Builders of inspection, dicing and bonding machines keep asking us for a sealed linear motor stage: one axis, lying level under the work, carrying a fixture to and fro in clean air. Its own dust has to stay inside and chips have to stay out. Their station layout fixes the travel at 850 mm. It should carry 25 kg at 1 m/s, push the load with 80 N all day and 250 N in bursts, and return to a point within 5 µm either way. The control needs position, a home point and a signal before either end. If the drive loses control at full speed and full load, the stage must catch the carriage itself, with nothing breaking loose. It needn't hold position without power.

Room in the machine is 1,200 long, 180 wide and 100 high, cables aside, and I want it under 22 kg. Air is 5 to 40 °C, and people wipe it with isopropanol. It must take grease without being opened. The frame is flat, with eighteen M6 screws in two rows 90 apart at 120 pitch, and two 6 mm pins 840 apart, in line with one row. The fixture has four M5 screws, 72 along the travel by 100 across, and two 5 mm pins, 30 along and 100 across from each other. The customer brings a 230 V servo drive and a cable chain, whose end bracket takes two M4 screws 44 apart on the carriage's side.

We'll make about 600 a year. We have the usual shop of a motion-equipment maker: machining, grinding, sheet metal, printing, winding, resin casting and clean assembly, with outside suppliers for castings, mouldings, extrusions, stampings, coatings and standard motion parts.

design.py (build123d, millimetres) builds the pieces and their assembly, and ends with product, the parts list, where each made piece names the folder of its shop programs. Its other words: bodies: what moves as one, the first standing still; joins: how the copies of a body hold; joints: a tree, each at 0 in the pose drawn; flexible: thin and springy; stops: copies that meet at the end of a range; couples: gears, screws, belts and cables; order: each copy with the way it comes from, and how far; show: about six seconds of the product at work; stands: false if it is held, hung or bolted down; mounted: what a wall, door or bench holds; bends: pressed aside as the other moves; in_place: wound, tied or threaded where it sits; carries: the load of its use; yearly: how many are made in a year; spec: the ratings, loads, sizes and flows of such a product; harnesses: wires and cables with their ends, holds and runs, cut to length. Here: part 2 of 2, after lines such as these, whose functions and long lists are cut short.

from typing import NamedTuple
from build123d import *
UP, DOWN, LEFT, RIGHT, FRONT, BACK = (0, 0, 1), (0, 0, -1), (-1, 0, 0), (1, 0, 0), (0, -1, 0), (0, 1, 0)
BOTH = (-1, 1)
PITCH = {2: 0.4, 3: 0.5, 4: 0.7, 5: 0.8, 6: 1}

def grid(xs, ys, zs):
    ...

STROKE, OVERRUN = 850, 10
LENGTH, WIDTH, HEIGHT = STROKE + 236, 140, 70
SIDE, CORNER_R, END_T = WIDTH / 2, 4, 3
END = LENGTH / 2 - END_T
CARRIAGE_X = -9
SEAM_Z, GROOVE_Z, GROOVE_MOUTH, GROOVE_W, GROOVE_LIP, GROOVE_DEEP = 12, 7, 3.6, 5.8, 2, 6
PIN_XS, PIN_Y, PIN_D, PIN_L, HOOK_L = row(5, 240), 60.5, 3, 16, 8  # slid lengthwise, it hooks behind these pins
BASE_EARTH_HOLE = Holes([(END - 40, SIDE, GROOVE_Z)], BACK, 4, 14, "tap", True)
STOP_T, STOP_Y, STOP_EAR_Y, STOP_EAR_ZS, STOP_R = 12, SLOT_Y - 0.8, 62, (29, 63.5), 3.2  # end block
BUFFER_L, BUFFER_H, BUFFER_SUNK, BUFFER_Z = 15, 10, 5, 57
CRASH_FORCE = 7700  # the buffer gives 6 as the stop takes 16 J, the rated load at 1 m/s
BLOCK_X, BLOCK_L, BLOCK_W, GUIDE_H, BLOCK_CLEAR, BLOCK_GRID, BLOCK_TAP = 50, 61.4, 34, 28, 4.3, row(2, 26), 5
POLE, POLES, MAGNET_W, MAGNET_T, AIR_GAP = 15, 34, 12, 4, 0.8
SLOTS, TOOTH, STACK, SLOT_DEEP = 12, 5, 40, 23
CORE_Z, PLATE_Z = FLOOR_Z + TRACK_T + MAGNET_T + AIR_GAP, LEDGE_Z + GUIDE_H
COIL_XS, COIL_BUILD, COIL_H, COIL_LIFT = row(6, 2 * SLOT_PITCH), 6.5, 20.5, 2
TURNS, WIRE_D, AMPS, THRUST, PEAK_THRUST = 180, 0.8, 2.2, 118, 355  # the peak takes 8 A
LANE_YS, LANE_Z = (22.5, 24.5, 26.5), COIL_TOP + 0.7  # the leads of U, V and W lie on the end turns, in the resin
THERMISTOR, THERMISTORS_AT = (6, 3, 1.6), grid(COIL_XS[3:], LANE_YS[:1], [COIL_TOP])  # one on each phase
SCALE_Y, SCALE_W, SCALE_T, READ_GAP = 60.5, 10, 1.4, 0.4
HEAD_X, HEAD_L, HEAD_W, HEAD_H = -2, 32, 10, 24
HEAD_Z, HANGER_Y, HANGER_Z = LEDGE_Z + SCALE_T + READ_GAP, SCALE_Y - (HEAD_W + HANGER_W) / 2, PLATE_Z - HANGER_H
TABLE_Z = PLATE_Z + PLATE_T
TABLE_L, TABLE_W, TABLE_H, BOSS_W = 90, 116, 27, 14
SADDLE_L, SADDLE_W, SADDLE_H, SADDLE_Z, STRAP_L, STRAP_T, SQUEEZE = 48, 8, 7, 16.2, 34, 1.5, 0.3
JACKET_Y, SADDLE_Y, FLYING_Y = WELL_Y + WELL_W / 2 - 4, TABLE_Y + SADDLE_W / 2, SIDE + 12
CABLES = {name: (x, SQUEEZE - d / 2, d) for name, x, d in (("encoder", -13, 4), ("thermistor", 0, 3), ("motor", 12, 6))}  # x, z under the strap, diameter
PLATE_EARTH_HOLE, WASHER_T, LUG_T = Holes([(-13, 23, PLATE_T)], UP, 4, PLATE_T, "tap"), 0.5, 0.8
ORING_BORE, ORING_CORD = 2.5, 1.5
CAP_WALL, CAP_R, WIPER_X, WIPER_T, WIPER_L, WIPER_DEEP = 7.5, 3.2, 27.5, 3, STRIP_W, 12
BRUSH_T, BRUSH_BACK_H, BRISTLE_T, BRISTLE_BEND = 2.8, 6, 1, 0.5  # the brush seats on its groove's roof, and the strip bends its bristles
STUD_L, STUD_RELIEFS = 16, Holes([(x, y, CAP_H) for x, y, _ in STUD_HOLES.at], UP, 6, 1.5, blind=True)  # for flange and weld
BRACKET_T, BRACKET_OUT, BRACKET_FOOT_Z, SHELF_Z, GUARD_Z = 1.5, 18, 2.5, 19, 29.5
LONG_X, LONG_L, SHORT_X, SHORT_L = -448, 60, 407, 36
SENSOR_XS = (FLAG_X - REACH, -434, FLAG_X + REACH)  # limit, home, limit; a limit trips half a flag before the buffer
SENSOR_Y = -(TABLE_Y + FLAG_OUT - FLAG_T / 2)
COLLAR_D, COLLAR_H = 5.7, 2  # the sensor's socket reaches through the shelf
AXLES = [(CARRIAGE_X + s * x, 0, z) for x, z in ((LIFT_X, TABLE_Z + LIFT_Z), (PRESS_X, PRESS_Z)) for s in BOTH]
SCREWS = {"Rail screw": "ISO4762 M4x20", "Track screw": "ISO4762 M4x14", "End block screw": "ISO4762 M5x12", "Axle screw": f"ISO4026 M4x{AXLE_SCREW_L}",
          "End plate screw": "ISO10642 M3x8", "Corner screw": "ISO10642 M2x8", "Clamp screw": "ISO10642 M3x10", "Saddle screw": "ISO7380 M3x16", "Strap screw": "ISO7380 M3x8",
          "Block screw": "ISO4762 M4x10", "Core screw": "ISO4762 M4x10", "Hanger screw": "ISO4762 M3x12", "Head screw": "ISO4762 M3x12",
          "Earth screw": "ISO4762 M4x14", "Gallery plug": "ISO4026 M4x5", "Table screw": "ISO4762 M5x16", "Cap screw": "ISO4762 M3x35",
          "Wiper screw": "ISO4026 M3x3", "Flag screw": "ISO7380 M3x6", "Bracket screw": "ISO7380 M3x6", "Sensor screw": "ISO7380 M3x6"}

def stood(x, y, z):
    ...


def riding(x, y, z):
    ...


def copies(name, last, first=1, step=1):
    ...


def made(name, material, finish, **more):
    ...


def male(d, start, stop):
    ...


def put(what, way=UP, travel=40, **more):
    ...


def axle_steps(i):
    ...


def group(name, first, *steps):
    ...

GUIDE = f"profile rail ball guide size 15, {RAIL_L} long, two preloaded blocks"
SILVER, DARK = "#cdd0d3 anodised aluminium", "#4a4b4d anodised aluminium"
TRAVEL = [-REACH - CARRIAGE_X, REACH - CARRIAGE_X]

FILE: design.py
SLIDE = {"Guide block": 4, "Core": 1, "Core bar": 2, "Slot liner": SLOTS, "End insulator": 12, "Coil": 6, "Thermistor": 3, "Potting": 1, "Coil plate": 1, "Core screw": 6, "Block screw": 16,
         "Gallery plug": 4, "Grease O-ring": 5, "Earth screw": 1, "Earth lock washer": 1, "Encoder hanger": 1, "Hanger screw": 2, "Encoder head": 1, "Head screw": 2, "Table dowel": 2}
RIDERS = {**SLIDE, "Table": 1, "Table screw": 4, "Cable saddle": 1, "Saddle screw": 2, "Cable strap": 1, "Strap screw": 2, "Grease nipple": 1, "Roller axle": 4, "Axle screw": 8,
          "End cap": 2, "Cap screw": 4, "Wiper": 2, "Wiper screw": 4, "Dust cover": 1, "Cover stud": 4, "Cover nut": 4, "Flag": 1, "Flag screw": 2}
AWAY = {half: {c: stood(s * STROKE / 4, 0, 0) for name, count in SLIDE.items() for c in copies(name, count)} for half, s in ((1, 1), (2, -1))}  # the slide stands clear of that half of the base
PHASES = (("U", "red"), ("V", "white"), ("W", "black"))
SIGNALS = (("+5V", "brown"), ("0V", "white"), ("A", "green"), ("/A", "yellow"), ("B", "blue"), ("/B", "red"), ("Z", "pink"), ("/Z", "grey"))
PTC_WIRE = "AWG28 PTFE 600 V grey"
WAY_OUT = [["jacket", SADDLE_Y - JACKET_Y, "strap"], ["strap", FLYING_Y - SADDLE_Y, "out"]]


def end(copy, at, out, by="lead", **more):
    return {"on": copy, "by": by, "at": at, "out": stood(*out), **more}


def coil_end(i, y, out):
    return end(f"Coil-{i + 1}", riding(COIL_XS[i] + 2 * out[0], y, LANE_Z), out)


def thermistor_end(i, out):
    x, y, z = THERMISTORS_AT[i]
    return end(f"Thermistor-{i + 1}", riding(x + out[0] * THERMISTOR[0] / 2, y, z + THERMISTOR[2] / 2), out)


def on_cable(name, y):
    x, z, _ = CABLES[name]
    return riding(x, y, TABLE_Z + SADDLE_Z + z)


def jacket_end(name):
    return {"by": "strip", "body": "carriage", "at": on_cable(name, JACKET_Y), "along": stood(*BACK)}


def flying_end(name):  # the cable goes on through the user's chain, and he ends it to suit his drive
    return {"by": "open", "body": "carriage", "at": on_cable(name, FLYING_Y), "out": stood(*FRONT), "fitted_in_place": True}


def strap(name):
    return {"by": "Cable saddle-1", "at": on_cable(name, SADDLE_Y), "along": stood(*BACK), "after": "Cable strap-1"}


def link(net, a, b, *wire):
    return {"name": net, "after": "Thermistor-3", "ends": {"a": a, "b": b}, "runs": [{"via": ["a", 0, "b"], "dressed": True}], "wires": [[net, "a.1", "b.1", *wire]]}


def sensor_leads(name, s, numbers, edge):
    # The leads run under the bracket and along the side groove to the nearer end
    along, y, under = stood(s, 0, 0), GROOVE_DEEP - SIDE - 1.8, -SIDE - 5
    ends = {f"s{n}": end(f"Sensor-{n}", stood(SENSOR_XS[n - 1], SENSOR_Y, SHELF_Z - COLLAR_H), DOWN, "JST SH 3", row=stood(*BACK), keyed="each lead reaches its own sensor only") for n in numbers}
    ends["out"] = {"by": "open", "at": stood(s * LENGTH / 2, y, GROOVE_Z), "out": stood(-s, 0, 0), "pitch": 0.5, "row": UP}
    holds = {"y": {"by": "glue", "on": f"{name}-1", "at": stood(edge - s * 2, under, GROOVE_Z), "along": along},
             "groove": {"by": "glue", "on": "Base-1", "at": stood(edge + s * 24, y, GROOVE_Z), "along": along}}
    cores = [(net, f"s{n}.{pin}", colour) for n in numbers for pin, (net, colour) in enumerate((("+24V", "brown"), ("GND", "blue"), (f"S{n}", "black")), 1)]
    runs = [["y", 28.5, "groove", LENGTH / 2 - abs(edge) - 24, "out"], *[[f"s{n}", abs(edge - SENSOR_XS[n - 1]) + 4.3, "y"] for n in numbers]]
    return {"name": f"{name} leads", "ends": ends, "holds": holds, "runs": [{"via": via, "cover": "shrink"} for via in runs],
            "wires": [[net, pin, f"out.{i}", f"AWG28 {colour}", 0.05] for i, (net, pin, colour) in enumerate(cores, 1)]}


# Coils run U, -V, W, -U, V, -W: each phase is two coils in series, and the three meet in a star.
# A coil starts at one end and finishes at the other; the links join like ends, and the coils of V lie end for end.
HARNESSES = [
    *[link(f"Link {net}", coil_end(i, -y, RIGHT), coil_end(i + 3, -y, LEFT), f"AWG22 PTFE {colour}", AMPS) for i, ((net, colour), y) in enumerate(zip(PHASES, LANE_YS))],
    *[link(f"Star {net}", coil_end(i, LANE_YS[2], RIGHT), coil_end(i + 1, LANE_YS[2], LEFT), "AWG22 PTFE blue", AMPS) for i, net in ((3, "UV"), (4, "VW"))],
    *[link(f"PTC {net}", thermistor_end(i, RIGHT), thermistor_end(i + 1, LEFT), PTC_WIRE) for i, net in enumerate(("UV", "VW"))],
    {"name": "Motor cable", "after": "Thermistor-3",  # the screen ends with the earth core in one lug
     "ends": {**{net: coil_end(i, LANE_YS[i], RIGHT) for i, (net, _) in enumerate(PHASES)},
              "pe": end("Earth screw-1", riding(*PLATE_EARTH_HOLE.at[0][:2], TABLE_Z + WASHER_T), (0.6, -0.8, 0), "ring M4", row=UP, after="Earth screw-1"),
              "jacket": jacket_end("motor"), "out": flying_end("motor")},
     "holds": {"y": {"at": riding(3, LANE_YS[1], PLATE_Z + 2), "along": UP}, "strap": strap("motor")},
     "runs": [*[{"via": [net, 0, riding(3, y, LANE_Z), "y"], "dressed": True} for (net, _), y in zip(PHASES, LANE_YS)],
              ["y", 36, riding(9, 14, TABLE_Z + 8), "jacket"], ["pe", 30, "jacket"], *WAY_OUT],
     "wires": [*[[net, f"{net}.1", f"jacket.{n}", f"0.5 mm2 PTFE {colour}", AMPS] for n, (net, colour) in enumerate(PHASES, 1)],
               ["PE", "pe.1", "jacket.4", "0.5 mm2 PTFE green-yellow"]],
     "cables": [{"kind": "4x0.5 screened robot cable 600 V", "d": CABLES["motor"][2], "from": "jacket", "to": "out",
                 "cores": [*[[net, str(n), str(n), colour, AMPS] for n, (net, colour) in enumerate(PHASES, 1)], ["PE", "4", "4", "green-yellow"]]}]},
    {"name": "Thermistor cable", "after": "Thermistor-3",
     "ends": {"first": thermistor_end(0, LEFT), "last": thermistor_end(2, RIGHT), "jacket": jacket_end("thermistor"), "out": flying_end("thermistor")},
     "holds": {"y": {"at": riding(6.5, LANE_YS[1], PLATE_Z + 2), "along": UP}, "strap": strap("thermistor")},
     "runs": [["first", 13, "y"],
              {"via": ["last", 0, riding(COIL_XS[5] + 10, LANE_YS[0], LANE_Z), riding(COIL_XS[5] + 10, 28.3, LANE_Z), riding(6.5, 28.3, LANE_Z), "y"], "dressed": True},
              ["y", 28, "jacket"], *WAY_OUT],
     "wires": [["T1", "first.1", "jacket.1", PTC_WIRE], ["T2", "last.1", "jacket.2", PTC_WIRE]],
     "cables": [{"kind": "2x0.08 robot cable 600 V", "d": CABLES["thermistor"][2], "from": "jacket", "to": "out", "cores": [[f"T{n}", n, n, "grey"] for n in "12"]}]},
    {"name": "Encoder cable", "after": "Encoder head-1",  # the head's own cable: its screen runs unbroken from the head's case to the drive
     "ends": {"head": end("Encoder head-1", riding(10, SCALE_Y - HEAD_W / 2, HANGER_Z + 4), FRONT), "out": flying_end("encoder")},
     "holds": {"strap": strap("encoder")},
     "runs": [["head", 140, riding(14, 22, PLATE_Z + 3), riding(0, 0, TABLE_Z + 6), on_cable("encoder", JACKET_Y), "strap"], WAY_OUT[1]],
     "cables": [{"kind": "8x0.08 screened twisted-pair robot cable", "d": CABLES["encoder"][2], "from": "head", "to": "out",
                 "cores": [[net, str(n), str(n), colour, 0.04] for n, (net, colour) in enumerate(SIGNALS, 1)]}]},
    {"name": "Base earth",  # it goes on to the machine's earth bar
     "ends": {"pe": end("Earth screw-2", stood(BASE_EARTH_HOLE.at[0][0], SIDE + WASHER_T, GROOVE_Z), RIGHT, "ring M4", row=stood(*BACK)),
              "out": {"by": "open", "at": stood(LENGTH / 2, SIDE + 2.5, GROOVE_Z), "out": stood(*LEFT)}},
     "runs": [["pe", 32.5, "out"]], "wires": [["PE", "pe.1", "out.1", "2.5 mm2 green-yellow"]]},
    sensor_leads("Long bracket", -1, (1, 2), LONG_X - LONG_L / 2),
    sensor_leads("Short bracket", 1, (3,), SHORT_X + SHORT_L / 2),
]

product = {
    "name": "Sealed linear motor stage",
    "yearly": 600,
    "pieces": {
        **made("Base", "aluminium 6063-T6", DARK),
        **made("Side cover", "aluminium 6063-T6", SILVER),
        **made("End block", "aluminium 6061-T6", "aluminium"),
        **made("Buffer", "rubber PU", "#d8c48a rubber"),  # the microcellular kind, 0.65 g/cm3
        **made("End plate", "aluminium 5052-H32", DARK),
        **made("Strip", "stainless spring steel 301", "stainless steel", flexible=True),
        **made("Strip clamp", "aluminium 6061-T6", "#77787a anodised aluminium"),
        **made("Track plate", "mild steel S235", "nickel"),
        **made("Track cover", "stainless steel 304", "stainless steel"),
        **made("Core", "electrical steel M400-50A", "steel"),
        **made("Core bar", "steel C45", "blackened steel"),
        **made("Slot liner", "aramid paper", "#e8dfc0 paper"),
        **made("End insulator", "aramid paper", "#e8dfc0 paper"),
        **made("Coil", "copper winding", "copper"),
        **made("Potting", "cast epoxy", "black plastic"),
        **made("Coil plate", "aluminium 6061-T6", "aluminium"),
        **made("Encoder hanger", "aluminium 6061-T6", SILVER),
        **made("Table", "aluminium 6061-T6", SILVER),
        **made("End cap", "aluminium 6061-T6", DARK),
        **made("Dust cover", "stainless steel 304", "stainless steel"),
        **made("Roller", "acetal (POM)", "white plastic"),
        **made("Roller axle", "stainless steel 303", "stainless steel"),
        **made("Cable saddle", "aluminium 6061-T6", SILVER),
        **made("Cable strap", "stainless steel 304", "stainless steel"),
        **made("Flag", "stainless steel 304", "stainless steel"),
        **made("Long bracket", "stainless steel 304", "stainless steel"),
        **made("Short bracket", "stainless steel 304", "stainless steel"),
        **{name: {"bought": size, "finish": "blackened steel" if name in ("Corner screw", "Wiper screw", "Axle screw") else "stainless steel"} for name, size in SCREWS.items()},
        "Groove nut": {"bought": "square nut DIN 562 M3", "material": "stainless steel 304", "finish": "stainless steel", "grams": 0.3,
                       "threads": [{"male": False, "d": 3, "pitch": PITCH[3], "from": [0, 0, 0], "to": [0, 0, 1.8]}]},
        "Cover nut": {"bought": "ISO4032 M3"},
        "Sensor nut": {"bought": "CLINCH M3"},  # the hardened kind that clinches into stainless sheet
        "Grease O-ring": {"bought": f"ORING {ORING_BORE}x{ORING_CORD}", "material": "rubber NBR"},
        "Earth lock washer": {"bought": "serrated lock washer DIN 6798 A 4.3", "material": "stainless spring steel 301", "finish": "stainless steel"},
        "Cover pin": {"bought": f"grooved pin ISO 8745 {PIN_D} x {PIN_L}", "material": "stainless steel 303", "finish": "stainless steel", "grams": 0.9},
        "Table dowel": {"bought": "ISO2338 4x12"},
        "Cover stud": {"bought": f"weld stud ISO 13918 PT M3 x {STUD_L}", "material": "stainless steel 304", "finish": "stainless steel", "grams": 0.9, "threads": male(3, -1.5, -STUD_L)},
        "Rail": {"bought": GUIDE, "material": "hardened steel", "finish": "steel", "grams": 1500},
        "Guide block": {"bought": GUIDE, "material": "hardened steel", "finish": "steel", "grams": 180,
                        "threads": [{"male": False, "d": 4, "pitch": PITCH[4], "from": [x, y, z], "to": [x, y, z - BLOCK_TAP]} for x, y, z in grid(BLOCK_GRID, BLOCK_GRID, [GUIDE_H])]},
        "Track magnet": {"bought": "NdFeB N42H block magnet 40 x 12 x 4, nickel plated", "material": "magnet NdFeB", "finish": "nickel", "grams": 14.4},
        "Edge magnet": {"bought": "bonded ferrite magnet strip 4 x 2", "material": "ferrite magnet", "finish": "black plastic", "grams": 31},  # ferrite in rubber
        "Scale tape": {"bought": "self-adhesive magnetic scale tape 10 x 1.4, 2 mm poles", "material": "ferrite magnet", "finish": "black plastic", "grams": 55},  # the same on a steel band
        "Encoder head": {"bought": "magnetic linear encoder read head, 1 um, RS-422, 5 V 0.2 W", "material": "zinc", "finish": "nickel", "grams": 30},
        "Thermistor": {"bought": "PTC winding thermistor DIN 44081, 120 C, sleeved for 4 kV", "material": "PTFE", "finish": "white plastic", "grams": 0.1},
        "Sensor": {"bought": "slotted photoelectric sensor, 5 mm gap, 24 V 0.4 W", "material": "PBT-GF30", "finish": "#3c3c3e plastic", "grams": 3},
        "Wiper": {"bought": f"strip brush {WIPER_L} long, conductive nylon bristles in a stainless channel {BRUSH_T} x {BRUSH_BACK_H}", "material": "PA6", "finish": "black plastic", "grams": 4, "flexible": True},
        "Grease nipple": {"bought": "grease nipple M4, straight, with ball check", "material": "brass", "finish": "nickel", "grams": 2, "threads": male(4, 0, -5)},
    },
    "bodies": {"frame": ["Base-1"], "carriage": [c for name, count in RIDERS.items() for c in copies(name, count)],
               **{f"roller {i}": [f"Roller-{i}"] for i in range(1, 5)}},
    "joins": [  # all threads but the earth screws' take a removable threadlocker, which also seals the grease plugs; it has no join
        *[[f"Track magnet-{i + 1}", f"Track plate-{i // POLES + 1}", "glue"] for i in range(2 * POLES)],
        *[[f"Track cover-{i // POLES + 1}", f"Track magnet-{i + 1}", "glue"] for i in range(2 * POLES)],
        *[[f"Buffer-{i}", f"End block-{i}", "glue"] for i in (1, 2)],
        ["Scale tape-1", "Base-1", "glue"],
        *[[f"Edge magnet-{i}", f"Side cover-{i}", "glue"] for i in (1, 2)],
        *[["Strip-1", c, "magnet"] for c in copies("Edge magnet", 2)],
        *[["Potting-1", c, "overmould"] for c in ["Core-1", *copies("Thermistor", 3), *copies("Coil", 6), *copies("Slot liner", SLOTS), *copies("End insulator", 12)]],
        *[[c, host, "press"] for c, host in zip(copies("Sensor nut", 6), ["Long bracket-1"] * 4 + ["Short bracket-1"] * 2)],
        *[[c, "Base-1", "press"] for c in copies("Cover pin", 10)],
        *[[c, "Dust cover-1", "weld"] for c in copies("Cover stud", 4)],
    ],
    "joints": [  # only the motor holds the carriage, so the stage is used lying level
        {"name": "travel", "type": "slide", "on": "frame", "moves": "carriage", "at": riding(0, 0, CORE_Z), "axis": stood(*RIGHT), "range": TRAVEL},
        *[{"name": f"roll {i}", "type": "hinge", "on": "carriage", "moves": f"roller {i}", "at": stood(*at), "axis": stood(*BACK)} for i, at in enumerate(AXLES, 1)],
    ],
    "stops": [{"joint": "travel", "at": at, "between": ["Coil plate-1", c]} for at, c in zip(TRAVEL, copies("Buffer", 2))],
    "couples": [{"follows": f"roll {i}", "drive": "travel", "between": [f"Roller-{i}", "Strip-1"], "friction": True} for i in range(1, 5)],
    "harnesses": HARNESSES,
    "bends": [*[[c, "Strip-1"] for c in copies("Wiper", 2)],
              *[["Strip-1", c] for c in copies("Roller", 4)]],
    "order": [
        {"put": ["Base-1"]}, put(copies("Cover pin", 10), DOWN), put("Scale tape-1"),
        put("Rail-2"), put(copies("Rail screw", 36, 19)),  # pressed against the base's shoulder
        put("Rail-1"), put(copies("Guide block", 3, 1, 2), LEFT, END), put(copies("Guide block", 4, 2, 2), RIGHT, END),
        group("motor", "Core-1", put(copies("Slot liner", SLOTS), DOWN), put(copies("End insulator", 12), DOWN), put(copies("Coil", 6), DOWN), put(copies("Thermistor", 3)),
              {"put": ["Potting-1"], "in_place": "poured"}, put(copies("Core bar", 2), FRONT, 50)),
        group("slide", "Coil plate-1", put(copies("Gallery plug", 3), FRONT), put("Gallery plug-4", LEFT), put(copies("Table dowel", 2)),
              put("@motor", DOWN), put(copies("Core screw", 6)), put("Earth lock washer-1"), put("Earth screw-1"), put(copies("Grease O-ring", 4), DOWN), put("Grease O-ring-5"),
              put("Encoder hanger-1", DOWN), put(copies("Hanger screw", 2)), put("Encoder head-1", BACK), put(copies("Head screw", 2), BACK)),
        put("@slide"), put(copies("Block screw", 16)),  # the datum rail's blocks first, pressed against the plate's shoulder
        *[put(copies("Rail screw", 9 * i, 9 * i - 8), aside=AWAY[i]) for i in (1, 2)],  # run along it, the slide sets the second rail parallel, screw by screw
        *[step for i in (1, 2) for step in (
            group(f"track {i}", f"Track plate-{i}", put(copies("Track magnet", i * POLES, (i - 1) * POLES + 1)), put(f"Track cover-{i}")),
            put(f"@track {i}", aside=AWAY[i]), put(copies("Track screw", 12 * i, 12 * i - 11), aside=AWAY[i]))],
        *[step for i, way in ((1, RIGHT), (2, LEFT)) for step in (group(f"stop {i}", f"End block-{i}", put(f"Buffer-{i}", way)), put(f"@stop {i}", UP, 70))],
        put(copies("End block screw", 8), UP, 15),
        *[{"put": [f"Side cover-{i}"], "path": [stood(s * HOOK_L, 0, 0), stood(0, s * 45, 0)]} for i, s in enumerate(BOTH, 1)], put(copies("Edge magnet", 2)),
        put("End plate-1", LEFT), put(copies("End plate screw", 4) + copies("Corner screw", 2), LEFT),
        group("table", "Table-1", put(copies("Roller", 2)), *axle_steps(1), *axle_steps(2), put("Grease nipple-1", FRONT)),
        put("@table"), put(copies("Table screw", 4)),  # the cables' open ends are fed through its bores first
        put("Cable saddle-1", BACK), put(copies("Saddle screw", 2), BACK), put("Cable strap-1"), put(copies("Strap screw", 2)),
        put("Strip-1"), put("Strip clamp-1"), put(copies("Clamp screw", 2)),  # it is laid on flat, and the hood presses the wave into it
        *[group(f"cap {i}", f"End cap-{i}", put([f"Roller-{i + 2}", f"Wiper-{i}"], DOWN), *axle_steps(i + 2),
                put(copies("Wiper screw", 2 * i, 2 * i - 1), way)) for i, way in ((1, LEFT), (2, RIGHT))],
        group("hood", "Dust cover-1", put(copies("Cover stud", 4), DOWN), put("@cap 1", DOWN), put("@cap 2", DOWN),
              put(copies("Cover nut", 4), DOWN)),  # tightened with a gauge of the table's length between the caps
        put("@hood"), put(copies("Cap screw", 2), LEFT), put(copies("Cap screw", 4, 3), RIGHT),
        put("Strip clamp-2"), put(copies("Clamp screw", 4, 3)),  # tightened with the carriage at this end and 3 N on the strip's tail
        put("End plate-2", RIGHT), put(copies("End plate screw", 8, 5) + copies("Corner screw", 4, 3), RIGHT),
        put("Flag-1", FRONT), put(copies("Flag screw", 2), FRONT),
        put(copies("Groove nut", 2), LEFT, 130), put(copies("Groove nut", 4, 3), RIGHT, 160),
        group("long bracket", "Long bracket-1", put(copies("Sensor nut", 4), DOWN)), group("short bracket", "Short bracket-1", put(copies("Sensor nut", 6, 5), DOWN)),
        put("@long bracket", FRONT), put("@short bracket", FRONT), put(copies("Bracket screw", 4), FRONT), put(copies("Sensor", 3)), put(copies("Sensor screw", 6)),
        put("Earth lock washer-2", BACK), put("Earth screw-2", BACK),
    ],
    "show": [{"move": {"travel": STROKE / 2 - CARRIAGE_X}, "seconds": 1.5}, {"move": {"travel": -STROKE / 2 - CARRIAGE_X}, "seconds": 3}, {"move": {"travel": 0}, "seconds": 1.5}],
    "carries": [{"on": ["Table-1"], "newtons": 280}],
    "spec": {
        "size": [WIDTH + BRACKET_OUT + WASHER_T + LUG_T + BASE_EARTH_HOLE.d, LENGTH, TABLE_Z + TABLE_H], "grams": 19200, "range_c": [5, 40],
        "volts": 230, "watts": 145,  # at 1 m/s, from the user's servo drive, which limits the current and reads the thermistors
        "mates": [["Base-1", "M6"], ["Table-1", "M5"]],
        "work": [{"drive": "travel", "by": "motor", "out": "travel", "travel": STROKE, "newtons": 93, "rated": THRUST}],  # cogging, guides and strip take the rest
        "loads": [{"on": "Table-1", "newtons": PEAK_THRUST, "way": stood(*RIGHT)}, {"on": "Core-1", "newtons": 2000, "way": DOWN},  # peak thrust; the magnets' 1330 N with a margin
                  {"on": "End block-2", "newtons": CRASH_FORCE, "way": stood(*RIGHT), "at": stood(END - STOP_T + BUFFER_SUNK, 0, BUFFER_Z)}],
    },
    "stands": False,
    "mounted": ["Base-1"],
}
